We sell small automation parts under our own name and have them made under contract. Builders of assembly and packing machines ask us for a compact double-acting pneumatic cylinder with 12 mm bore and 5 mm stroke, complete with its position switch.

1. Stroke: 5 mm, +2/−0.
2. Load: 2.8 kg, lifted at 0.5 MPa on no more than half the theoretical thrust. It runs on the machine's own guide.
3. Rod speed: up to 500 mm/s, set by flow controls on the machine. Both ends of the stroke must be cushioned.
4. Air: filtered, 0.1 to 1.0 MPa. Proof pressure 1.6 MPa.
5. Room: 35 mm from mounting face to rod tip, retracted, and a body within 28 mm square. The switch's cable exit may stand up to 6 mm off one side.
6. Mass: 60 g at most, without the cable.
7. Mounting: four holes on a 15.5 mm square, for M3 bolts right through or M4 screws from either end.
8. Connections: M3 internal thread in the rod, 6 mm deep, with a hold for a 5 mm spanner. Two M5 air ports on one side.
9. Signal: one end of the stroke, adjustable from outside, with a light. The controller supplies 24 V DC and needs its input pulled to 0 V at up to 20 mA. A second switch must be possible later.
10. Surroundings: indoors, 0 to 50 °C. No greasing or repair; users replace the whole unit.
11. Volume and price: 20,000 a year, at a works cost of 16 euros or less with the switch.
12. The maker is a precision machining shop with a small assembly room. Tooling may cost 60,000 euros in all, and no piece may need trimming or matching by hand.

The designer's answer:

## What the air gives and what the joints carry

The piston area is π × 12²/4 = 113.1 mm². At 0.5 MPa the rod pushes with 56.5 N, and 2.8 kg weighs 27.5 N, or 49% of that. A 6 mm rod leaves 84.8 mm² for the return, so it pulls with 42.4 N. At 1 MPa the figures are 113 N and 85 N.

Two cases size the structure:

- **Proof pressure on the end cover:** 1.6 MPa × π/4 × (13.95² − 6²) = about 200 N.
- **Impact:** ½ × 2.8 kg × (0.2 m/s)² = 0.056 J. The same load at 500 mm/s would bring 0.35 J, which is too much for rubber pads no more than 2 mm thick. I set the limit at about 0.06 J. That misses the 500 mm/s at full load, which stays open until you answer the question at the end.

## Fitting everything into the length

| From the mounting face | mm |
|---|---|
| End wall | 2.2 |
| Head cushion, proud part | 0.8 |
| Adaptor with magnet | 3.5 |
| Piston head | 5.4 |
| Rod cushion | 1.8 |
| Free travel | 5.3 |
| Rod cover | 9.0 |
| Body length | 28.0 |

The rod stands 3.5 mm proud, so the unit is 31.5 mm long retracted. The extra 0.3 mm of travel is there for tolerances, so that the stroke doesn't fall short of 5 mm.

| Choice | Taken | Also weighed | Why it loses |
|---|---|---|---|
| Barrel | One blind body | Tube with two covers | A second cover adds a piece and another pressure joint that can leak |
| Outline and switch slots | Extruded profile | Milled from bar | Two undercut slots would be cut in every body; 20,000 bodies use about 600 m of profile, enough for a die |
| Closing the bore | Bonded cover and set screw | Retaining ring and O-ring | A 14.6 mm ring groove leaves 0.4 mm of metal under the switch slot |
| Piston and rod | One piece | Screwed together | The joint would need locking and sealing inside a 5.4 mm head |
| Signal | Magnet sensed through the wall | Limit switch struck by the load | It needs room outside the body and takes blows |

The 16 euro aim decides two of these: the extrusion saves milling the slots, and the bonded cover needs no gasket.

## A cover that never opens again

Users replace the unit whole, so the cover may be permanent. It slips into a 14 mm seat and stops on a step. Retaining sealant covers about 3.5 mm of its length: π × 13.95 × 3.5 = 153 mm², which carries the 200 N at 1.3 MPa. A band 0.05 mm deep between two lands keeps a film all round, even when the screw pushes the cover aside.

An M4 set screw bears with its cone on the inner flank of a 45° groove and wedges the cover onto the step. The screw lies outside the sealed length, so its thread needs no seal.

## Guiding and sealing a short rod

The load has its own guide, so two short bearings will do. An oiled bronze bush, 6 × 8 × 4 mm, sits in the cover. A split acetal ring on the piston runs at 11.85 mm diameter, ahead of the 11.6 mm steel lands. The bearing centres are 18.2 mm apart retracted and 12.9 mm extended.

The bush is pressed in on a mandrel that sizes its bore, so nobody reams it. A U-ring lies directly behind it. One waisted ring seals the piston both ways.

## Air that reaches the piston at both ends

Each M5 port feeds the bore through a 1 mm drilling, offset 1.5 mm toward its own end. A centred drilling at the rod port would span 16 to 17 mm from the mounting face, and the seal groove reaches 16.4 mm when extended. Offset, the drilling starts at 17.5 mm.

At 500 mm/s the flow is 113.1 × 500 = 56,500 mm³/s. Through 0.785 mm² that is 72 m/s, well below the speed of sound.

The metal between port floor and bore is 0.48 mm thick in the middle, and thins to 0.36 mm at one edge of the rod port, where the bore's ramp begins. A clamped disc that thin all over sees 0.75 × 1.6 × 2.1²/0.36² = 41 MPa, before the local rise at the drilling. The end wall sees 0.75 × 1.6 × 6.02²/2.2² = 9 MPa.

Both stops are urethane. The rod cushion has channels across its face, so that return air gets under it.

## A switch in the body's own groove

Slots run the full length of two opposite sides, one of them free for a second switch. The case slides in, and an M2 screw against the slot floor wedges it under the lips.

A solid-state magnetic sensor avoids moving contacts. I estimate 11 mT at the sensor retracted and 1 mT extended; it closes at 2.8 mT. It lights the indicator and turns on a transistor that pulls the controller's input down. The three-core lead leaves at a right angle and is 1 m long. No wire enters the air space.

## Pieces, materials and what each process asks

| Piece | Material | Process | What it asks of the shape |
|---|---|---|---|
| Body | Aluminium 6063-T6 | Extruded, sawn, milled, burnished, hard anodised | Bore cut to 12.04 mm; 25 µm of coat closes it to 12.015 mm |
| Rod cover | Stainless 303 | Turned | Bush seat and seal groove in one chucking |
| Piston with rod | Stainless 303 | Turned, flats milled, rod ground | 30° ramps where the rod seal passes |
| Adaptor | Aluminium 6061-T6 | Turned | Undercut open to a boring tool |
| Two cushions | TPU | Injection moulded | Simple two-part moulds |
| Wear ring | Acetal | Injection moulded | Gate sunk in a step |
| Switch case | PBT-GF30 | Injection moulded, tapped | Open back, 1° draft |
| Switch window | Polycarbonate | Injection moulded | Gate on the inner face |
| Strain relief | TPU | Moulded onto case and lead | Opening with a recess behind it |
| Switch board | FR4 | Etched and reflowed in a panel | Parts on both sides |
| Label | PET film | Die cut | Rounded corners |
| Bush, seals, magnet, screws, lead, resin | Bronze, nitrile, bonded neodymium, stainless, vinyl, epoxy | Bought | Standard sizes where they exist |

## Building it once, then leaving it alone

1. Snap the wear ring onto the piston. Put the magnet on the adaptor and press the adaptor onto the piston's tail. Add the head cushion, the piston seal and then the rod cushion.
2. Grease the bore and push the piston in.
3. Fit the rod seal and bush to the cover. Prime the seat, wet the cover's band, push the cover home and tighten the set screw.
4. Cure for a day, then leak-test both chambers. Stick on the label.
5. Mould the relief onto case and lead, bond in the window, solder the board from the open back and pot it.
6. Slide in the switch, find where it lights and clamp it.

Only the switch can be replaced.

## Check against the brief

| Need | Verdict |
|---|---|
| 1 Stroke | Drawn at 5.3 mm between unsqueezed cushions, for 5 to 7 mm. Not yet shown for every unit: the length tolerances of body, adaptor, piston and both cushions must be set so that they take no more than 0.3 mm together |
| 2 Load | Met when pushing: 49% of thrust. Missed when pulling it upward: 65%. A rod thin enough to cure that could not take the M3 thread, so the unit must stand under the load and push, or pull no more than 42.4 / 2 = 21.2 N, which is 2.15 kg. The starts from the seated cushions, with about 38 N pushing and 29 N pulling, are to be tested |
| 3 Speed | Missed at full load: 2.8 kg is limited to 200 mm/s, and 500 mm/s to 0.45 kg. The machine's flow controls must hold the rod to that speed as it lands. This adds 5.3 / 200 − 5.3 / 500 = 0.016 s of travel per stroke, and some delay at the start, as the throttled air leaves more slowly. Both ends are cushioned |
| 4 Pressure | To be tested, including starting at 0.1 MPa, where the seated cushions leave a push of about 8 N and a pull of 6 N |
| 5 Room | Met: 31.5 mm of 35, 25 mm square of 28, cable exit 4.6 mm of 6 off the side; the cable needs more room beyond that to bend |
| 6 Mass | Estimated at 50 g; to be weighed |
| 7 Mounting | Met: four 3.2 mm holes for M3 bolts on a 15.5 mm square, M4 threads at both ends |
| 8 Connections | Met: M3 thread with 6 mm of full depth, flats 5 mm apart, two M5 ports on one side; M5 fittings may have studs up to 4 mm long, with a gasket |
| 9 Signal | Second slot provided; switching point and output to be tested |
| 10 Surroundings | Greased for life; temperature range to be tested |
| 11 Price | Not costed; the extrusion and the bonded cover serve it. Parts and assembly time must be priced against the 16 euros |
| 12 Tooling | Not costed; the extrusion die, six moulds and smaller tools need quotes that stay within 60,000 euros. No piece is trimmed or matched by hand |

Three weak spots remain:

- At the allowed impact and 1 MPa, the rod cushion may give 1 mm, which leaves 0.1 mm between seal groove and drilling.
- The head cushion may give 0.65 mm of its 0.8 mm.
- The bond may see about 3 MPa under that impact.

These are estimates, and impact tests must settle them.

Can your customers live with 200 mm/s at full load, and with 2.15 kg where the rod pulls the load up? If so, the data sheet must give both limits, and tell the machine's builder to set the flow controls for the first. If 200 mm/s is too slow, a stop that takes 0.35 J has to be worked out, within the 3.5 mm of length still free or on the machine; the model doesn't have one. The cylinder's release waits for your answer, and for the tolerances, costs and tests named above.

design.py (build123d, millimetres) builds the pieces and their assembly, and ends with product, the parts list, where each made piece names the folder of its shop programs. Its other words: bodies: what moves as one, the first standing still; joins: how the copies of a body hold; joints: a tree, each at 0 in the pose drawn; after: joints that move first; holds_by: the pair that keeps a setting, or hand, or load; stops: copies that meet at the end of a range; cables: drawn only; order: each copy with the way it comes from, and how far; show: about six seconds of the product at work; comes_out: pulls right out; in_place: wound, tied or threaded where it sits; yearly: how many are made in a year; spec: the ratings, loads, sizes and flows of such a product; drives: what moves each axis; tools: tool points with their payload; tolerances: datums, sizes and fits that matter, by piece.

FILE: design.py
"""Compact double-acting air cylinder, 12 mm bore, 5 mm stroke, with rubber cushions and one magnetic switch."""
from math import pi, radians, tan

from build123d import *


# Ratings
BORE = 12
STROKE = 5
TRAVEL = STROKE + 0.3  # from cushion to cushion, so that no unit falls short
WORK_MPA, MOST_MPA, PROOF_MPA = 0.5, 1.0, 1.6
PISTON_AREA = pi * BORE**2 / 4

# Fits and edges
BUSH_PRESS, TAIL_PRESS = 0.03, 0.03  # on the diameter of what is pressed into an H7 hole
TAIL_BAND = 0.01  # the tail is at most this much under its size: ISO 3 x7
RUN = 0.03  # off the rod, for its bush
SLIP = 0.05  # off the rod cover; the seat's anodising takes half of it
COAT_ROOM = 0.04  # on the bore, which 25 um of hard anodising then close to 12.015, the middle of H8
EDGE = 0.2
LEAD_IN = 0.3
SEAL_RAMP = 30  # degrees, wherever a seal passes
DRAFT = 1
PITCH = {2: 0.4, 3: 0.5, 4: 0.7, 5: 0.8}  # ISO metric coarse threads
TAP_LEAD = {d: 1.5 * pitch for d, pitch in PITCH.items()}  # of a bottoming tap, form E: a thread runs out this far past its full depth

# Body
SIDE = 25
CORNER_D = 31
CORNER_R = 0.5
LENGTH = 28
END_WALL = 2.2
FLOOR_POINT = 0.4  # the drill's point in the floor of the bore
DRILL_ANGLE = 140
BORE_RAMP = 0.6  # length of the lead-in for the piston seal
HOLE_PITCH = 15.5
MOUNTING_HOLES = [(x * HOLE_PITCH / 2, y * HOLE_PITCH / 2) for x, y in ((-1, -1), (1, -1), (1, 1), (-1, 1))]
HOLE_D = 3.2  # for M3 through bolts
HOLE_THREAD = 4  # ISO M4, under each counterbore
HOLE_THREAD_DEPTH = 6 + TAP_LEAD[HOLE_THREAD]
COUNTERBORE_D, COUNTERBORE_DEPTH = 6.1, 3.5
SLOT_MOUTH, SLOT_W, SLOT_DEPTH = 3.3, 4.4, 4.5
SLOT_LIP = 0.7
SLOT_R = 0.3
FLOOR_GROOVE_W, FLOOR_GROOVE_DEPTH = 0.8, 0.3
SLOT_FLOOR = SIDE / 2 - SLOT_DEPTH
PORT_THREAD, PORT_CORE = 5, 4.2  # ISO M5 x 0.8 ports for gasket-sealed push-in fittings
PORT_FULL_THREAD = 3.6  # takes a 4 mm stud, less its 0.5 mm gasket
PORT_THREAD_DEPTH = PORT_FULL_THREAD + TAP_LEAD[PORT_THREAD]
PORT_DEPTH = 6
HEAD_PORT_Z, ROD_PORT_Z = 5, LENGTH - 11.5
DRILLING_D, DRILLING_OFFSET = 1, 1.5  # from each port into the bore, set off toward its end of the cylinder
PORTS = [(HEAD_PORT_Z, HEAD_PORT_Z - DRILLING_OFFSET), (ROD_PORT_Z, ROD_PORT_Z + DRILLING_OFFSET)]
LOCK_THREAD, LOCK_LENGTH = 4, 5  # set screw ISO 4026 M4 x 5, black-oxide stainless
LOCK_POINT, LOCK_SOCKET, LOCK_SOCKET_DEPTH = 3, 2, 2
LOCK_FROM_FACE = 3
LOCK_Z = LENGTH - LOCK_FROM_FACE
LABEL_W, LABEL_H, LABEL_T, LABEL_R = 10, 16, 0.1, 0.5
LABEL_Z = 10

# Rod cover, bush and rod seal
ROD_D = 6
COVER_D = 14
COVER_L = 9
COVER_Z = LENGTH - COVER_L
COVER_BORE = 6.4
COVER_RAMP = 0.5
FILM, FILM_FROM, FILM_TO, FILM_RAMP = 0.05, 1, 3.5, 0.2  # a band between two lands, which keeps the sealant at least this thick all round
LOCK_TIP_D = 13  # the circle on which the set screw ends
LOCK_GROOVE_D = 12.2  # clear of the screw's tip, down to the standard's smallest point of 2.25
LOCK_GROOVE_PLAY = 0.3  # at the outer flank: the screw's cone bears on the inner one alone
BUSH_D = 8
BUSH_L = 4
BUSH_CLOSES = 0.03  # its bore is sold this much over size (E7), and closes to 6 H7 as it is pressed in
BUSH_EDGE = 0.15
ROD_SEAL_D, ROD_SEAL_L = 9, 2  # pneumatic U-ring 6 x 9 x 2
ROD_SEAL_LIP = 0.2  # each lip stands this far into what it seals on
ROD_SEAL_HEEL = 0.1  # and the heel this far clear
ROD_SEAL_GROOVE = 2.6

# Piston and rod
ROD_PROUD = 3.5
ROD_THREAD, ROD_MOUTH = 3, 3.9  # ISO M3, for the load, and its countersink
ROD_THREAD_DEPTH = 6 + TAP_LEAD[ROD_THREAD]
ROD_CORE, ROD_CORE_DEPTH = 2.5, 7.8
ROD_RAMP = 0.5
FLATS, FLATS_L = 5, 3  # for a 5 mm spanner
ROD_TURN = 5
PISTON_D = 11.6
REAR_LAND, MIDDLE_LAND, FRONT_LAND = 0.6, 0.7, 0.8
WEAR_D, WEAR_ROOT, WEAR_W = 11.85, 10.2, 1.5
WEAR_PLAY, WEAR_SPLIT = 0.1, 1
GATE_STEP_L, GATE_STEP_DEPTH = 1.5, 0.5  # at one end of the wear ring: its gate is sunk there, clear of the groove's flank
PISTON_SEAL_ROOT, PISTON_SEAL_W = 8, 1.4  # waisted piston seal 12 x 8 x 1.4
PISTON_SEAL_WAIST = 1
PISTON_SEAL_SQUEEZE = 0.2  # on the bore, and on the groove's root
PISTON_SEAL_GROOVE = 1.8
NECK_D = 4.8
CUSHION_T = 1.8
CUSHION_GIVE = 1  # the most that it is squeezed, by the allowed blow at full pressure
ROD_CUSHION_D = 10.5
VENT_W, VENT_DEPTH = 2, 0.3
TAIL_D, TAIL_L = 3, 2.2
WEAR_AT = REAR_LAND  # along the piston, from the rear face of its head
SEAL_AT = WEAR_AT + WEAR_W + MIDDLE_LAND
HEAD_L = SEAL_AT + PISTON_SEAL_GROOVE + FRONT_LAND

# Magnet, adaptor and head cushion
MAGNET_D, MAGNET_BORE, MAGNET_T = 11.4, 7, 1.5
ADAPTOR_D, ADAPTOR_FLANGE = 10.5, 1.9
MAGNET_PLAY = 0.1  # round the hub and along it: the adaptor is pressed home without loading the magnet
ADAPTOR_HUB, ADAPTOR_HUB_L = MAGNET_BORE - MAGNET_PLAY, MAGNET_T + MAGNET_PLAY
PAD_D, PAD_T, PAD_RIM = 8, 2, 0.8
PAD_NOSE_D, PAD_PROUD = 7.2, 0.8  # the allowed blow at full pressure squeezes it by 0.65
PAD_LIP_D = 7.4
PAD_RECESS = PAD_T - PAD_PROUD
ADAPTOR_Z = END_WALL + PAD_PROUD
PISTON_Z = ADAPTOR_Z + ADAPTOR_FLANGE + ADAPTOR_HUB_L
ROD_TIP = LENGTH + ROD_PROUD - PISTON_Z
assert abs(PISTON_Z + HEAD_L + CUSHION_T + TRAVEL - COVER_Z) < 1e-6
# The piston seal stays short of the rod port's drilling, even with the rod cushion squeezed
assert COVER_Z - CUSHION_T - FRONT_LAND + CUSHION_GIVE < ROD_PORT_Z + DRILLING_OFFSET - DRILLING_D / 2

# Switch: x along the slot from its tip, z outward from its back
CASE_L, CASE_W, CASE_FACE_W, CASE_H = 18, 4.2, 3, 4.4
CASE_GAP = 0.3  # its screw lifts it this far off the slot's floor, against the lips
CASE_NECK = SLOT_DEPTH - CASE_GAP - SLOT_LIP + (SLOT_MOUTH - CASE_FACE_W) / 2
POCKET_FROM, POCKET_TO, POCKET_W, POCKET_DEPTH, POCKET_R = 3.2, 17.2, 2.8, 3.3, 0.25
LEDGE_Z, LEDGE_W = 2, 0.3  # the pocket narrows by a ledge on each side, on which the board lies
ROOF = CASE_H - POCKET_DEPTH
THROAT = 0.5  # depth of both openings in the roof, above their recesses
CLAMP_X, CLAMP_THREAD, CLAMP_LENGTH = 1.6, 2, 4.5
CLAMP_PITCH = PITCH[CLAMP_THREAD]
CLAMP_POINT = 1.4
CROSS_L, CROSS_W, CROSS_DEPTH = 1.5, 0.4, 0.9
WINDOW_X, WINDOW_L, WINDOW_W = 6.5, 3.2, 1.5
FLANGE_L, FLANGE_W = 4, 1.9  # the window's flange under the roof
WINDOW_PLAY = 0.05  # all round, for its adhesive
LEAD_X, LEAD_D = 15.2, 2.7
CORE_D, CORE_PITCH = 0.7, 0.8
SLEEVE_D, SLEEVE_H = 3.9, 4.4
SHOULDER_L, SHOULDER_H = 2.1, 2.4
SHEATH_END = 0.8  # above the case
KEY_L, KEY_W, FOOT_L, FOOT_W = 3.2, 1.6, 3.8, 2  # the strain relief's neck in the roof, and its foot under it
CORE_WAY_L, CORE_WAY_W = 3 * CORE_PITCH, CORE_PITCH
BOARD_X, BOARD_L, BOARD_W, BOARD_T = 3.3, 13.8, 2.6, 0.8  # flat in the pocket
BOARD_R = 0.5
WIRE_HOLE, WIRE_PITCH = 0.5, 1  # the cores are soldered through the board
# The parts: x and y on the board, then the room that each takes along it, across it and in height
TOP_PARTS = {  # toward the roof; the indicator D2 looks straight out of the window
    "C1": (0.9, 0, 0.7, 1.5, 0.7),
    "D2": (WINDOW_X - BOARD_X, 0, 1.5, 0.7, 0.9),
    "R1": (6, 0, 1.3, 0.7, 0.5),
    "D1": (9.2, 0, 1.2, 0.8, 0.7),
}
BOTTOM_PARTS = {  # toward the bore; the sensor U1, in its 2.5 x 2.5 x 0.8 package, is level with the retracted magnet
    "U1": (2.15, 0, 3.3, 2.6, 0.9),
    "R2": (6, 0, 0.7, 1.3, 0.5),
    "Q1": (8.4, 0, 1.2, 0.8, 0.7),
    "D3": (9.8, 0, 0.8, 1.2, 0.7),
}
SWITCH_Z = 0.1  # its tip stays clear of the mounting face
SWITCH = Plane((-SLOT_FLOOR - CASE_GAP, 0, SWITCH_Z), x_dir=(0, 0, 1), z_dir=(-1, 0, 0))
BOARD = Location((BOARD_X, 0, LEDGE_Z - BOARD_T))

UP, DOWN = (Align.CENTER, Align.CENTER, Align.MIN), (Align.CENTER, Align.CENTER, Align.MAX)


def slope(angle):
    return tan(radians(angle))


def half_section(*points):
    """The outline of a round piece, as (diameter, z) corners, to be revolved about z."""
    with BuildSketch(Plane.XZ) as section:
        with BuildLine():
            Polyline(*[(d / 2, z) for d, z in points], close=True)
        make_face()
    return section.sketch


def body_outline():
    with BuildSketch() as outline:
        Rectangle(SIDE, SIDE)
        Circle(CORNER_D / 2, mode=Mode.INTERSECT)
        fillet(vertices(), CORNER_R)
    return outline.sketch


def body_slots():
    """Both switch slots: rounded lips, 45 degree shoulders under them, and a fine groove along the floor."""
    face, lip = SIDE / 2, SIDE / 2 - SLOT_LIP
    shoulder = lip - (SLOT_W - SLOT_MOUTH) / 2
    with BuildSketch() as slots:
        with BuildLine():
            Polyline((SLOT_FLOOR - FLOOR_GROOVE_DEPTH, 0), (SLOT_FLOOR, FLOOR_GROOVE_W / 2), (SLOT_FLOOR, SLOT_W / 2),
                     (shoulder, SLOT_W / 2), (lip, SLOT_MOUTH / 2), (face, SLOT_MOUTH / 2), (face, SLOT_W), (face + 1, SLOT_W), (face + 1, 0))
            mirror(about=Plane.XZ)
        make_face()
        corners = [(SLOT_FLOOR, SLOT_W / 2), (face, SLOT_MOUTH / 2)]
        fillet([v for v in vertices() if any(abs(v.X - x) + abs(abs(v.Y) - y) < 1e-6 for x, y in corners)], SLOT_R)
        mirror(about=Plane.YZ)
    return slots.sketch


def make_body():
    """As machined, before its hard anodising; the bore is burnished."""
    bore, point_d = BORE + COAT_ROOM, 2 * FLOOR_POINT * slope(DRILL_ANGLE / 2)
    with BuildPart() as body:
        extrude(body_outline(), LENGTH)
        chamfer(edges().group_by(Axis.Z)[0] + edges().group_by(Axis.Z)[-1], EDGE)
        extrude(body_slots(), LENGTH, dir=(0, 0, 1), mode=Mode.SUBTRACT)
        # Blind bore, and the seat of the rod cover
        revolve(half_section((0, END_WALL - FLOOR_POINT), (point_d, END_WALL), (bore, END_WALL), (bore, COVER_Z - BORE_RAMP),
                             (bore + 2 * BORE_RAMP * slope(SEAL_RAMP), COVER_Z), (COVER_D, COVER_Z), (COVER_D, LENGTH - EDGE),
                             (COVER_D + 2 * EDGE, LENGTH), (0, LENGTH)), Axis.Z, mode=Mode.SUBTRACT)
        # Mounting holes, alike from both ends
        with Locations(Plane.XY.offset(LENGTH), -Plane.XY):
            with GridLocations(HOLE_PITCH, HOLE_PITCH, 2, 2):
                CounterSinkHole(COUNTERBORE_D / 2, COUNTERBORE_D / 2 + EDGE / 2, COUNTERBORE_DEPTH, 90)
                Hole(HOLE_THREAD / 2, COUNTERBORE_DEPTH + HOLE_THREAD_DEPTH)
                Hole(HOLE_D / 2, LENGTH)
        # Air ports
        for port_z, drilling_z in PORTS:
            with Locations(Plane((0, SIDE / 2, port_z), z_dir=(0, 1, 0))):
                CounterSinkHole(PORT_THREAD / 2, PORT_THREAD / 2 + EDGE, PORT_THREAD_DEPTH, 90)
                Hole(PORT_CORE / 2, PORT_DEPTH)
            with Locations(Plane((0, SIDE / 2, drilling_z), z_dir=(0, 1, 0))):
                Hole(DRILLING_D / 2, SIDE / 2)
        # Set screw for the rod cover
        with Locations(Plane((0, -SIDE / 2, LOCK_Z), z_dir=(0, -1, 0))):
            CounterSinkHole(LOCK_THREAD / 2, LOCK_THREAD / 2 + EDGE, SIDE / 2, 90)
    return body.part


def lock_groove():
    """Corners of the set screw's groove in the rod cover, from the inner flank outward; both flanks are at 45 degrees."""
    outer, lock = COVER_D - SLIP, COVER_L - LOCK_FROM_FACE
    floor, mouth = ((LOCK_POINT + d - LOCK_TIP_D) / 2 for d in (LOCK_GROOVE_D, outer))
    return [(outer, lock - mouth), (LOCK_GROOVE_D, lock - floor), (LOCK_GROOVE_D, lock + floor + LOCK_GROOVE_PLAY), (outer, lock + mouth + LOCK_GROOVE_PLAY)]


def sealant_band():
    """Corners of the shallow band round the rod cover, from its inner end outward."""
    outer = COVER_D - SLIP
    return [(outer, FILM_FROM), (outer - 2 * FILM, FILM_FROM + FILM_RAMP), (outer - 2 * FILM, FILM_TO - FILM_RAMP), (outer, FILM_TO)]


def make_rod_cover():
    """Stands on its inner face. The cylinder is closed for life and has no gasket: the cover is bonded in, and the set screw wedges it onto its step.

    The bond, 150 mm2 of anaerobic retaining sealant, bears 1.3 MPa at proof pressure and 3 MPa under the allowed blow.
    """
    outer = COVER_D - SLIP
    with BuildPart() as cover:
        revolve(half_section((0, 0), (outer - 2 * COVER_RAMP * slope(SEAL_RAMP), 0), (outer, COVER_RAMP), (outer, COVER_L), (0, COVER_L)), Axis.Z)
        chamfer(edges().sort_by(Axis.Z)[-1], EDGE)
        # Band for the sealant, and groove for the set screw's point
        revolve(half_section(*sealant_band()), Axis.Z, mode=Mode.SUBTRACT)
        revolve(half_section(*lock_groove()), Axis.Z, mode=Mode.SUBTRACT)
        # Passage for the rod, seat of the bush, and the rod seal's groove behind it
        with Locations(-Plane.XY):
            CounterSinkHole(COVER_BORE / 2, COVER_BORE / 2 + LEAD_IN, COVER_L, 90)
        with Locations((0, 0, COVER_L)):
            CounterSinkHole(BUSH_D / 2, BUSH_D / 2 + LEAD_IN, BUSH_L, 90)
        with Locations((0, 0, COVER_L - BUSH_L - ROD_SEAL_GROOVE)):
            Cylinder(ROD_SEAL_D / 2, ROD_SEAL_GROOVE, align=UP, mode=Mode.SUBTRACT)
    return cover.part


def make_rod_bush():
    """As sold, over size outside and inside."""
    with BuildPart() as bush:
        Cylinder((BUSH_D + BUSH_PRESS) / 2, BUSH_L, align=UP)
        Hole((ROD_D + BUSH_CLOSES) / 2)
        chamfer(edges().filter_by(GeomType.CIRCLE), BUSH_EDGE)
    return bush.part


def make_rod_seal():
    """Heel on z = 0, lips toward -z and the pressure."""
    with BuildPart() as seal:
        half = (ROD_SEAL_D - ROD_D) / 4
        with BuildSketch(Plane.XZ.shift_origin(((ROD_D + ROD_SEAL_D) / 4, 0, 0))):
            with BuildLine():
                Polyline((0, 0), (half - ROD_SEAL_HEEL, 0), (half - ROD_SEAL_HEEL, -0.3 * ROD_SEAL_L), (half + ROD_SEAL_LIP, -0.85 * ROD_SEAL_L),
                         (half, -ROD_SEAL_L), (half / 2, -ROD_SEAL_L), (0, -ROD_SEAL_L / 2))
                mirror(about=Plane.YZ)
            make_face()
        revolve(axis=Axis.Z)
    return seal.part


def make_piston():
    """Head and rod in one piece; z = 0 is the rear face of the head."""
    rod = ROD_D - RUN
    with BuildPart() as piston:
        Cylinder(PISTON_D / 2, HEAD_L, align=UP)
        chamfer(edges().sort_by(Axis.Z)[0], LEAD_IN)
        chamfer(edges().sort_by(Axis.Z)[-1], EDGE)
        # Rod, with a ramp that leads the rod seal on
        revolve(half_section((0, HEAD_L), (rod, HEAD_L), (rod, ROD_TIP - ROD_RAMP), (rod - 2 * ROD_RAMP * slope(SEAL_RAMP), ROD_TIP), (0, ROD_TIP)), Axis.Z)
        # Tail, for the adaptor
        with Locations((0, 0, -TAIL_L)):
            Cylinder((TAIL_D + TAIL_PRESS) / 2, TAIL_L, align=UP)
        chamfer(edges().sort_by(Axis.Z)[0], LEAD_IN)
        # Grooves for the wear ring, the piston seal and the rod cushion
        for root, at, width in ((WEAR_ROOT, WEAR_AT, WEAR_W), (PISTON_SEAL_ROOT, SEAL_AT, PISTON_SEAL_GROOVE), (NECK_D, HEAD_L, CUSHION_T)):
            revolve(half_section((root, at), (BORE, at), (BORE, at + width), (root, at + width)), Axis.Z, mode=Mode.SUBTRACT)
        # Thread for the load
        with Locations((0, 0, ROD_TIP)):
            CounterSinkHole(ROD_THREAD / 2, ROD_MOUTH / 2, ROD_THREAD_DEPTH, 90)
        revolve(half_section((0, ROD_TIP), (ROD_CORE, ROD_TIP), (ROD_CORE, ROD_TIP - ROD_CORE_DEPTH),
                             (0, ROD_TIP - ROD_CORE_DEPTH - ROD_CORE / 2 / slope(DRILL_ANGLE / 2))), Axis.Z, mode=Mode.SUBTRACT)
        # Spanner flats; each runs out in a ramp, over which the rod seal slides on
        with BuildSketch(Plane.XZ.shift_origin((0, 0, ROD_TIP))):
            with BuildLine():
                Polyline((FLATS / 2, 0), (FLATS / 2, -FLATS_L), (ROD_D / 2, -FLATS_L - (ROD_D - FLATS) / 2 / slope(SEAL_RAMP)), (ROD_D / 2, 0), close=True)
            make_face()
            mirror(about=Plane.YZ)
        extrude(amount=ROD_D / 2, both=True, mode=Mode.SUBTRACT)
    return piston.part


def make_piston_seal():
    """Two beads and a waist between them; it seals both ways."""
    bead = PISTON_SEAL_W / 2
    inner, outer = PISTON_SEAL_ROOT / 2 - PISTON_SEAL_SQUEEZE, BORE / 2 + PISTON_SEAL_SQUEEZE
    with BuildPart() as seal:
        with BuildSketch(Plane.XZ):
            with Locations((inner + bead, 0), (outer - bead, 0)):
                Circle(bead)
            with Locations(((inner + outer) / 2, 0)):
                Rectangle(outer - inner - 2 * bead, PISTON_SEAL_WAIST)
        revolve(axis=Axis.Z)
    return seal.part


def make_wear_ring():
    with BuildPart() as ring:
        with BuildSketch():
            Circle(WEAR_D / 2)
            Circle(WEAR_ROOT / 2, mode=Mode.SUBTRACT)
            Rectangle(WEAR_D, WEAR_SPLIT, align=(Align.MIN, Align.CENTER), mode=Mode.SUBTRACT)
        extrude(amount=WEAR_W - WEAR_PLAY)
        with Locations((0, WEAR_SPLIT / 2, WEAR_W - WEAR_PLAY)):
            Box(WEAR_D, GATE_STEP_L, GATE_STEP_DEPTH, align=(Align.MIN, Align.MIN, Align.MAX), mode=Mode.SUBTRACT)
    return ring.part


def make_rod_cushion():
    """Vents across its striking face let the air onto the piston while it is seated on the cover."""
    with BuildPart() as cushion:
        Cylinder(ROD_CUSHION_D / 2, CUSHION_T, align=UP)
        fillet(edges().sort_by(Axis.Z)[-1], LEAD_IN)
        Hole(NECK_D / 2)
        with BuildSketch(Plane.XY.offset(CUSHION_T)):
            Rectangle(BORE, VENT_W)
            Rectangle(VENT_W, BORE)
        extrude(amount=-VENT_DEPTH, mode=Mode.SUBTRACT)
    return cushion.part


def make_head_cushion():
    """Stands on its nose; its rim snaps behind the adaptor's lip."""
    with BuildPart() as cushion:
        Cylinder(PAD_NOSE_D / 2, PAD_T, align=UP)
        fillet(edges().sort_by(Axis.Z)[0], EDGE)
        with Locations((0, 0, PAD_T - PAD_RIM)):
            Cylinder(PAD_D / 2, PAD_RIM, align=UP)
        chamfer(edges().sort_by(Axis.Z)[-1], LEAD_IN)
    return cushion.part


def make_magnet():
    with BuildPart() as magnet:
        Cylinder(MAGNET_D / 2, MAGNET_T, align=UP)
        Hole(MAGNET_BORE / 2)
        chamfer(edges().filter_by(GeomType.CIRCLE), EDGE)
    return magnet.part


def make_adaptor():
    """Its hub carries the magnet and is pressed on the piston's tail; its flange holds the head cushion."""
    with BuildPart() as adaptor:
        Cylinder(ADAPTOR_D / 2, ADAPTOR_FLANGE, align=UP)
        chamfer(edges().sort_by(Axis.Z)[0], EDGE)
        Cylinder(ADAPTOR_HUB / 2, ADAPTOR_FLANGE + ADAPTOR_HUB_L, align=UP)
        Hole(TAIL_D / 2)
        chamfer(edges().group_by(Axis.Z)[-1], LEAD_IN)
        # Recess, undercut behind a lip
        Cylinder(PAD_LIP_D / 2, PAD_RECESS, align=UP, mode=Mode.SUBTRACT)
        with Locations((0, 0, PAD_RECESS - PAD_RIM)):
            Cylinder(PAD_D / 2, PAD_RIM, align=UP, mode=Mode.SUBTRACT)
    return adaptor.part


def make_set_screw():
    point = (LOCK_THREAD - LOCK_POINT) / 2
    with BuildPart() as screw:
        revolve(half_section((0, 0), (LOCK_THREAD, 0), (LOCK_THREAD, point - LOCK_LENGTH), (LOCK_POINT, -LOCK_LENGTH), (0, -LOCK_LENGTH)), Axis.Z)
        with BuildSketch():
            RegularPolygon(LOCK_SOCKET / 2, 6, major_radius=False)
        extrude(amount=-LOCK_SOCKET_DEPTH, mode=Mode.SUBTRACT)
    return screw.part


def make_label():
    with BuildPart() as label:
        with BuildSketch():
            RectangleRounded(LABEL_W, LABEL_H, LABEL_R)
        extrude(amount=LABEL_T)
    return label.part


def switch_pocket():
    """The room in the switch case: wide for the board, and narrower above its ledges."""
    with BuildPart() as pocket:
        for width, depth in ((POCKET_W, LEDGE_Z), (POCKET_W - 2 * LEDGE_W, POCKET_DEPTH)):
            with BuildSketch():
                with Locations(((POCKET_FROM + POCKET_TO) / 2, 0)):
                    RectangleRounded(POCKET_TO - POCKET_FROM, width, POCKET_R)
            extrude(amount=depth, taper=DRAFT)
    return pocket.part


def switch_case_outside():
    """Its shoulders wedge under the lips of the slot."""
    lean = slope(DRAFT)
    waist = CASE_NECK - (CASE_W - CASE_FACE_W) / 2 + CASE_NECK * lean
    with BuildPart() as outside:
        with BuildSketch(Plane.YZ):
            with BuildLine():
                Polyline((0, 0), (CASE_W / 2, 0), (CASE_FACE_W / 2 + CASE_NECK - waist, waist), (CASE_FACE_W / 2, CASE_NECK), (CASE_FACE_W / 2, CASE_H), (0, CASE_H))
                mirror(about=Plane.YZ)
            make_face()
        extrude(amount=CASE_L, dir=(1, 0, 0))
        with BuildSketch(Plane.XZ):
            Trapezoid(CASE_L, CASE_H, 90 - DRAFT, align=Align.MIN)
        extrude(amount=CASE_W, both=True, mode=Mode.INTERSECT)
    return outside.part


def make_switch_case():
    """Open at the back for potting."""
    with BuildPart() as case:
        add(switch_case_outside())
        add(switch_pocket(), mode=Mode.SUBTRACT)
        # Openings for the window and the strain relief, and a recess under each
        for depth, pane, key in ((ROOF, (WINDOW_L, WINDOW_W), (KEY_L, KEY_W)), (ROOF - THROAT, (FLANGE_L, FLANGE_W), (FOOT_L, FOOT_W))):
            with BuildSketch(Plane.XY.offset(POCKET_DEPTH)):
                with Locations((WINDOW_X, 0)):
                    RectangleRounded(*(side + 2 * WINDOW_PLAY for side in pane), EDGE + WINDOW_PLAY)
                with Locations((LEAD_X, 0)):
                    SlotOverall(*key)
            extrude(amount=depth, mode=Mode.SUBTRACT)
        with Locations((CLAMP_X, 0, CASE_H)):
            Hole(CLAMP_THREAD / 2)
    return case.part


def make_switch_window():
    """Its face lies on z = 0; it goes in from inside the case, and its flange is bonded under the roof all round."""
    with BuildPart() as window:
        with BuildSketch():
            RectangleRounded(WINDOW_L, WINDOW_W, EDGE)
        extrude(amount=-THROAT)
        with BuildSketch(Plane.XY.offset(-THROAT)):
            RectangleRounded(FLANGE_L, FLANGE_W, EDGE)
        extrude(amount=THROAT - ROOF)
    return window.part


def make_strain_relief():
    """Moulded onto the lead and the empty case: it fuses with the sheath, and its foot is keyed under the roof and shuts it for the potting."""
    with BuildPart() as relief:
        Cylinder(SLEEVE_D / 2, SLEEVE_H, align=UP)
        fillet(edges().sort_by(Axis.Z)[-1], EDGE)
        with BuildSketch():
            Rectangle(SHOULDER_L, CASE_FACE_W, align=(Align.MIN, Align.CENTER))
            fillet(vertices().group_by(Axis.X)[-1], LEAD_IN)
        extrude(amount=SHOULDER_H)
        with BuildSketch():
            SlotOverall(KEY_L, KEY_W)
        extrude(amount=-THROAT)
        with BuildSketch(Plane.XY.offset(-THROAT)):
            SlotOverall(FOOT_L, FOOT_W)
        extrude(amount=THROAT - ROOF)
        # Room of the sheath and of the cores
        with Locations((0, 0, SLEEVE_H)):
            Hole(LEAD_D / 2, SLEEVE_H - SHEATH_END)
        with BuildSketch():
            SlotOverall(CORE_WAY_L, CORE_WAY_W)
        extrude(amount=ROOF, both=True, mode=Mode.SUBTRACT)
    return relief.part


def board_outline():
    """Round at the lead's end, where the resin flows past it."""
    with BuildSketch() as outline:
        Rectangle(BOARD_L - BOARD_W / 2, BOARD_W, align=(Align.MIN, Align.CENTER))
        fillet(vertices().group_by(Axis.X)[0], BOARD_R)
        with Locations((BOARD_L - BOARD_W / 2, 0)):
            Circle(BOARD_W / 2)
    return outline.sketch


def make_switch_board():
    with BuildPart() as board:
        extrude(board_outline(), BOARD_T)
        with Locations((LEAD_X - BOARD_X, 0, BOARD_T)):
            with GridLocations(WIRE_PITCH, 0, 3, 1):
                Hole(WIRE_HOLE / 2)
    return board.part


def make_potting():
    """Fills the pocket round the board, its parts and the cores."""
    # The resin wets every part and core; their rooms are drawn as boxes
    with BuildPart() as potting:
        add(switch_pocket())
        extrude(BOARD * board_outline(), BOARD_T, mode=Mode.SUBTRACT)
        for parts, face, align in ((TOP_PARTS, BOARD_T, UP), (BOTTOM_PARTS, 0, DOWN)):
            for x, y, along, across, high in parts.values():
                with Locations(BOARD * Pos(x, y, face)):
                    Box(along, across, high, align=align, mode=Mode.SUBTRACT)
        with Locations((LEAD_X, 0, LEDGE_Z)):
            Box(2 * WIRE_PITCH + CORE_WAY_W, CORE_WAY_W, POCKET_DEPTH - LEDGE_Z, align=UP, mode=Mode.SUBTRACT)
    return potting.part


def make_switch_screw():
    """Headless, with a cross recess; its flat point bears on the slot's floor."""
    point = (CLAMP_THREAD - CLAMP_POINT) / 2
    with BuildPart() as screw:
        revolve(half_section((0, 0), (CLAMP_THREAD, 0), (CLAMP_THREAD, point - CLAMP_LENGTH), (CLAMP_POINT, -CLAMP_LENGTH), (0, -CLAMP_LENGTH)), Axis.Z)
        with BuildSketch():
            Rectangle(CROSS_L, CROSS_W)
            Rectangle(CROSS_W, CROSS_L)
        extrude(amount=-CROSS_DEPTH, mode=Mode.SUBTRACT)
    return screw.part


if __name__ == "__main__":
    on_piston = Location((0, 0, PISTON_Z), (0, 0, ROD_TURN))
    on_switch = SWITCH.location
    assembly = Compound(children=[
        Location((0, 0, 0)) * make_body(),  # Body-1
        Location((0, 0, COVER_Z)) * make_rod_cover(),  # Rod cover-1
        Location((0, 0, LENGTH - BUSH_L)) * make_rod_bush(),  # Rod bush-1
        Location((0, 0, LENGTH - BUSH_L)) * make_rod_seal(),  # Rod seal-1
        Location((0, -LOCK_TIP_D / 2 - LOCK_LENGTH, LOCK_Z), (90, 0, 0)) * make_set_screw(),  # Set screw-1
        Location((0, -SIDE / 2, LABEL_Z), (90, 0, 0)) * make_label(),  # Label-1
        on_piston * make_piston(),  # Piston-1
        on_piston * Location((0, 0, HEAD_L)) * make_rod_cushion(),  # Rod cushion-1
        on_piston * Location((0, 0, SEAL_AT + PISTON_SEAL_GROOVE / 2)) * make_piston_seal(),  # Piston seal-1
        on_piston * Location((0, 0, WEAR_AT), (0, 0, 90)) * make_wear_ring(),  # Wear ring-1
        on_piston * Location((0, 0, -ADAPTOR_HUB_L)) * make_magnet(),  # Magnet-1
        Location((0, 0, ADAPTOR_Z)) * make_adaptor(),  # Adaptor-1
        Location((0, 0, END_WALL)) * make_head_cushion(),  # Head cushion-1
        on_switch * make_switch_case(),  # Switch case-1
        on_switch * Location((WINDOW_X, 0, CASE_H)) * make_switch_window(),  # Switch window-1
        on_switch * Location((LEAD_X, 0, CASE_H)) * make_strain_relief(),  # Strain relief-1
        on_switch * BOARD * make_switch_board(),  # Switch board-1
        on_switch * make_potting(),  # Potting-1
        on_switch * Location((CLAMP_X, 0, CLAMP_LENGTH - CASE_GAP)) * make_switch_screw(),  # Switch screw-1
    ])


def on_switch_at(along, height):
    return list(SWITCH.from_local_coords((along, 0, height)))


OUTWARD = [-1, 0, 0]
LEAD_END, LEAD_END_WAY = Vector(27, 42, LEAD_D / 2), Vector(0.8, 0.6, 0)
LEAD_LOOP = [
    ([-20.3, 0.5, 16.4], [-0.8, 0.3, 0.55]),
    ([-22.6, 2, 19.2], [-0.35, 0.5, 0.8]),
    ([-22.5, 5.2, 23.8], [0.45, 0.6, 0.65]),
    ([-17.4, 8.8, 25.6], [0.85, 0.55, 0]),
    ([-6.7, 16.4, 22], [0.7, 0.55, -0.5]),
    ([7, 26, 8], [0.65, 0.5, -0.6]),
    (list(LEAD_END), list(LEAD_END_WAY)),
]
CORES = {"brown plastic": -1, "black plastic": 0, "blue plastic": 1}  # their places in the row
CORE_FREE = 8  # length of the loose ends


def tapped(d, start, end):
    return {"male": False, "d": d, "pitch": PITCH[d], "from": start, "to": end}


def loose_end(offset):
    across = LEAD_END_WAY.cross(Vector(0, 0, offset))
    return [["frame", list(LEAD_END + across), list(LEAD_END_WAY)], ["frame", list(LEAD_END + across * 3 + LEAD_END_WAY * CORE_FREE), list(LEAD_END_WAY)]]


product = {
    "name": "Compact air cylinder 12 x 5 with switch",
    "yearly": 20000,
    "pieces": {
        "Body": {"folder": "body", "material": "aluminium 6063-T6", "finish": "aluminium", "threads": [
            *[tapped(PORT_THREAD, [0, SIDE / 2, z], [0, SIDE / 2 - PORT_THREAD_DEPTH, z]) for z, _ in PORTS],
            *[tapped(HOLE_THREAD, [*hole, end + way * COUNTERBORE_DEPTH], [*hole, end + way * (COUNTERBORE_DEPTH + HOLE_THREAD_DEPTH)])
              for hole in MOUNTING_HOLES for end, way in ((0, 1), (LENGTH, -1))],
            tapped(LOCK_THREAD, [0, -SIDE / 2, LOCK_Z], [0, -COVER_D / 2, LOCK_Z])]},
        "Rod cover": {"folder": "rod_cover", "material": "stainless steel 303", "finish": "stainless steel"},
        "Rod bush": {"bought": "sintered bronze bush 6 x 8 x 4", "material": "sintered bronze SINT-A50, oil-soaked", "finish": "bronze", "grams": 0.58},
        "Rod seal": {"bought": "pneumatic rod seal, U-ring 6 x 9 x 2, NBR 70, 10 bar", "material": "rubber NBR", "finish": "black rubber", "grams": 0.07},
        "Set screw": {"bought": "ISO4026 M4x5", "material": "stainless steel 304", "finish": "blackened steel"},
        "Label": {"folder": "label", "material": "PET", "finish": "#b4b6b8 plastic"},
        "Piston": {"folder": "piston", "material": "stainless steel 303", "finish": "stainless steel",
                   "threads": [tapped(ROD_THREAD, [0, 0, ROD_TIP], [0, 0, ROD_TIP - ROD_THREAD_DEPTH])]},
        "Rod cushion": {"folder": "rod_cushion", "material": "TPU", "finish": "#c8a050 plastic"},
        "Piston seal": {"bought": "pneumatic piston seal, double-acting, waisted, 12 x 8 x 1.4, NBR 70, 10 bar", "material": "rubber NBR", "finish": "black rubber", "grams": 0.1},
        "Wear ring": {"folder": "wear_ring", "material": "acetal (POM)", "finish": "white plastic"},
        "Magnet": {"bought": "ring magnet 11.4 x 7 x 1.5, magnetised along, plastic-bonded", "material": "plastic-bonded neodymium magnet", "finish": "dark grey plastic", "grams": 0.52},
        "Adaptor": {"folder": "adaptor", "material": "aluminium 6061-T6", "finish": "aluminium"},
        "Head cushion": {"folder": "head_cushion", "material": "TPU", "finish": "#c8a050 plastic"},
        "Switch case": {"folder": "switch_case", "material": "PBT-GF30", "finish": "#cfcfcc plastic",
                        "threads": [tapped(CLAMP_THREAD, [CLAMP_X, 0, CASE_H], [CLAMP_X, 0, 0])]},
        "Switch window": {"folder": "switch_window", "material": "PC", "finish": "#2a2a2a plastic"},
        "Strain relief": {"folder": "strain_relief", "material": "TPU", "finish": "#8f9092 plastic"},
        "Switch board": {"folder": "switch_board", "material": "FR4", "finish": "green"},
        "Potting": {"bought": "clear epoxy potting resin", "material": "epoxy resin", "finish": "clear", "grams": 0.08},
        "Switch screw": {"bought": "cross-recessed set screw M2 x 4.5, flat point, non-magnetic stainless", "material": "stainless steel 316", "finish": "stainless steel", "grams": 0.09,
                         "threads": [{"male": True, "d": CLAMP_THREAD, "pitch": CLAMP_PITCH, "from": [0, 0, 0], "to": [0, 0, -CLAMP_LENGTH]}]},
    },
    # Adaptor and bush are held by their press fits alone
    "tolerances": {
        "Piston": {"features": [{"at": [(TAIL_D + TAIL_PRESS) / 2, 0, -TAIL_L / 2], "size": [-TAIL_BAND, 0], "ra": 0.8}]},
        "Adaptor": {"features": [{"at": [TAIL_D / 2, 0, ADAPTOR_FLANGE], "size": "H7", "ra": 0.8}]},
        "Rod cover": {"features": [{"at": [BUSH_D / 2, 0, COVER_L - BUSH_L / 2], "size": "H7", "ra": 0.8}]},
    },
    # The piston slides and turns in one joint, with its seal. The two motions are listed apart, with the seal as the body between them
    "bodies": {
        "frame": ["Body-1"],
        "seal": ["Piston seal-1"],
        "piston": ["Piston-1", "Rod cushion-1", "Wear ring-1", "Magnet-1", "Adaptor-1", "Head cushion-1"],
        "switch": ["Switch case-1", "Switch window-1", "Strain relief-1", "Switch board-1", "Potting-1"],
        "switch screw": ["Switch screw-1"],
    },
    "joins": [
        ["Rod cover-1", "Body-1", "glue"],  # anaerobic retaining sealant
        ["Set screw-1", "Body-1", "glue"],  # thread locker
        ["Rod bush-1", "Rod cover-1", "press"],
        ["Adaptor-1", "Piston-1", "press"],
        ["Wear ring-1", "Piston-1", "snap"],
        ["Head cushion-1", "Adaptor-1", "snap"],
        ["Label-1", "Body-1", "glue"],
        ["Strain relief-1", "Switch case-1", "overmould"],
        ["Potting-1", "Switch case-1", "glue"],
        ["Switch board-1", "Potting-1", "glue"],
        ["Switch window-1", "Switch case-1", "glue"],  # light-curing adhesive
    ],
    "joints": [
        {"name": "stroke", "type": "slide", "on": "frame", "moves": "seal", "at": [0, 0, PISTON_Z + SEAL_AT], "axis": [0, 0, 1], "range": [0, TRAVEL]},
        {"name": "rod spin", "type": "hinge", "on": "seal", "moves": "piston", "at": [0, 0, PISTON_Z + SEAL_AT], "axis": [0, 0, 1]},
        {"name": "switch setting", "type": "slide", "on": "frame", "moves": "switch", "at": on_switch_at(CLAMP_X, CASE_H), "axis": [0, 0, 1], "range": [0, LENGTH],
         "after": {"switch clamp": 90}, "holds_by": ["Switch screw-1", "Body-1"], "comes_out": True},
        {"name": "switch clamp", "type": "screw", "on": "switch", "moves": "switch screw", "at": on_switch_at(CLAMP_X, CASE_H), "axis": OUTWARD, "pitch": CLAMP_PITCH,
         "range": [0, 360 * CASE_H / CLAMP_PITCH], "comes_out": True},
    ],
    "stops": [
        {"joint": "stroke", "at": 0, "between": ["Head cushion-1", "Body-1"]},
        {"joint": "stroke", "at": TRAVEL, "between": ["Rod cushion-1", "Rod cover-1"]},
    ],
    # Forces are those of extension at 0.5 and 1 MPa; retraction, on the ring round the rod, gives 42.4 and 85 N
    "drives": [{"joint": "stroke", "by": ["Body-1", "Piston seal-1"], "rated": round(WORK_MPA * PISTON_AREA, 1), "peak": round(MOST_MPA * PISTON_AREA), "speed": 500}],
    # Half the rated force. Load and speed are separate limits: the allowed blow is 0.06 J, so the machine's flow controls
    # are set to 200 mm/s for this load, and the full speed is for 0.45 kg or less
    "tools": [{"on": "Piston-1", "at": [0, 0, LENGTH + ROD_PROUD], "payload_kg": 2.8}],
    # Air: 0.1 to 1 MPa from the machine's 5/2 valve; the head port extends the rod, the rod port retracts it. The machine stops it by dumping the air.
    # Rail: 24 V DC, fused in the controller, 50 mA at most, of which 20 mA are the load. D1 guards the sensor U1 against swapped leads.
    # Sensor: U1, a GMR switch AD024-10E for 4.5 to 30 V, closes at 2.8 mT along the slot; it has 11 mT retracted and 1 mT extended.
    # It then lights the indicator D2 and turns on Q1, which sinks the load to under 1 V; D3 clamps surges.
    # Lead: three cores, brown +24 V, black to the controller's input, blue 0 V. It is 1 m long and drawn short
    "cables": [
        {"d": LEAD_D, "finish": "#a0a1a3 plastic", "through": [
            *[["switch", on_switch_at(LEAD_X, CASE_H + height), OUTWARD] for height in (SHEATH_END, SLEEVE_H)],
            *[["frame", point, way] for point, way in LEAD_LOOP]]},
        *[{"d": CORE_D, "finish": colour, "through": [["switch", on_switch_at(LEAD_X + place * pitch, height), OUTWARD]
                                                      for pitch, height in ((WIRE_PITCH, LEDGE_Z), (CORE_PITCH, CASE_H + SHEATH_END))]}
          for colour, place in CORES.items()],
        *[{"d": CORE_D, "finish": colour, "through": loose_end(place * CORE_PITCH)} for colour, place in CORES.items()],
    ],
    "order": [
        {"put": ["Body-1"]},
        {"group": "magnet", "steps": [
            {"put": ["Adaptor-1"]},
            {"put": ["Magnet-1"], "from": [0, 0, 1], "travel": 5},
        ]},
        {"group": "piston", "steps": [
            {"put": ["Piston-1"]},
            {"put": ["Wear ring-1"], "from": [0, 0, -1], "travel": 7},
            {"put": ["@magnet"], "from": [0, 0, -1], "travel": 12},
            {"put": ["Head cushion-1"], "from": [0, 0, -1], "travel": 18},
            {"put": ["Piston seal-1"], "from": [0, 0, 1], "travel": 24},
            {"put": ["Rod cushion-1"], "from": [0, 0, 1], "travel": 26},
        ]},
        {"put": ["@piston"], "from": [0, 0, 1], "travel": 45},  # bore, seal and wear ring are greased for life, with lithium soap grease
        {"group": "cover", "steps": [
            {"put": ["Rod cover-1"]},
            {"put": ["Rod seal-1"], "from": [0, 0, 1], "travel": 9},  # greased, and pushed through a tapered sleeve that stands in the bush's seat
            {"put": ["Rod bush-1"], "from": [0, 0, 1], "travel": 12},  # on a 6 m5 mandrel, which sizes its bore and whose collar stops on the cover's face
        ]},
        {"put": ["@cover"], "from": [0, 0, 1], "travel": 70},  # the seat is degreased and primed with activator; the sealant goes on the cover's band alone
        {"put": ["Set screw-1"], "from": [0, -1, 0], "travel": 8},  # the bond then cures for a day, and both chambers are tested for leaks
        {"put": ["Label-1"], "from": [0, -1, 0], "travel": 5},
        {"group": "switch", "steps": [
            {"put": ["Switch case-1"]},
            {"put": ["Strain relief-1"], "in_place": "poured"},  # injected in a mould that closes round the empty case and the lead
            {"put": ["Switch window-1"], "from": [1, 0, 0], "travel": 6},
            {"put": ["Switch board-1"], "from": [1, 0, 0], "travel": 6},  # over the cores' bare ends, which are soldered from the open back
            {"put": ["Potting-1"], "in_place": "poured"},  # under vacuum
        ]},
        {"put": ["@switch"], "from": [0, 0, 1], "travel": 30},
        {"put": ["Switch screw-1"], "from": [-1, 0, 0], "travel": 6},
    ],
    "show": [
        {"light": True, "seconds": 0.4},
        {"move": {"stroke": TRAVEL}, "light": False, "seconds": 0.9},
        {"move": {"stroke": 0}, "seconds": 0.9},
        {"light": True, "seconds": 0.4},
        {"move": {"stroke": TRAVEL}, "light": False, "seconds": 0.9},
        {"move": {"rod spin": 180}, "seconds": 1.2},
        {"move": {"stroke": 0}, "seconds": 0.9},
        {"light": True, "seconds": 0.4},
    ],
    "spec": {
        "size": [None, None, LENGTH + ROD_PROUD],
        "grams": 50,
        "volts": 24,
        "mates": [["Body-1", "M5"], ["Body-1", "M4"], ["Body-1", f"holes {HOLE_PITCH}"], ["Piston-1", "M3"]],
        "work": [{"drive": "stroke", "by": "fluid", "out": "stroke", "travel": TRAVEL, "newtons": 28, "rated": round(WORK_MPA * PISTON_AREA, 1)}],
        "loads": [{"in": "Body-1", "bar": 10 * PROOF_MPA}, {"on": "Piston-1", "newtons": round(MOST_MPA * PISTON_AREA), "way": [0, 0, -1], "at": [0, 0, LENGTH + ROD_PROUD]}],
        "flows": [
            {"of": "air", "bar": 10 * MOST_MPA, "in": [0, SIDE / 2 - 1, HEAD_PORT_Z], "out": [0, -BORE / 2 + 0.4, ADAPTOR_Z], "bore": 0.7},
            {"of": "air", "bar": 10 * MOST_MPA, "in": [0, SIDE / 2 - 1, ROD_PORT_Z], "out": [0, -(BORE + ROD_D) / 4, COVER_Z - TRAVEL / 2], "bore": 0.7},
        ],
    },
}
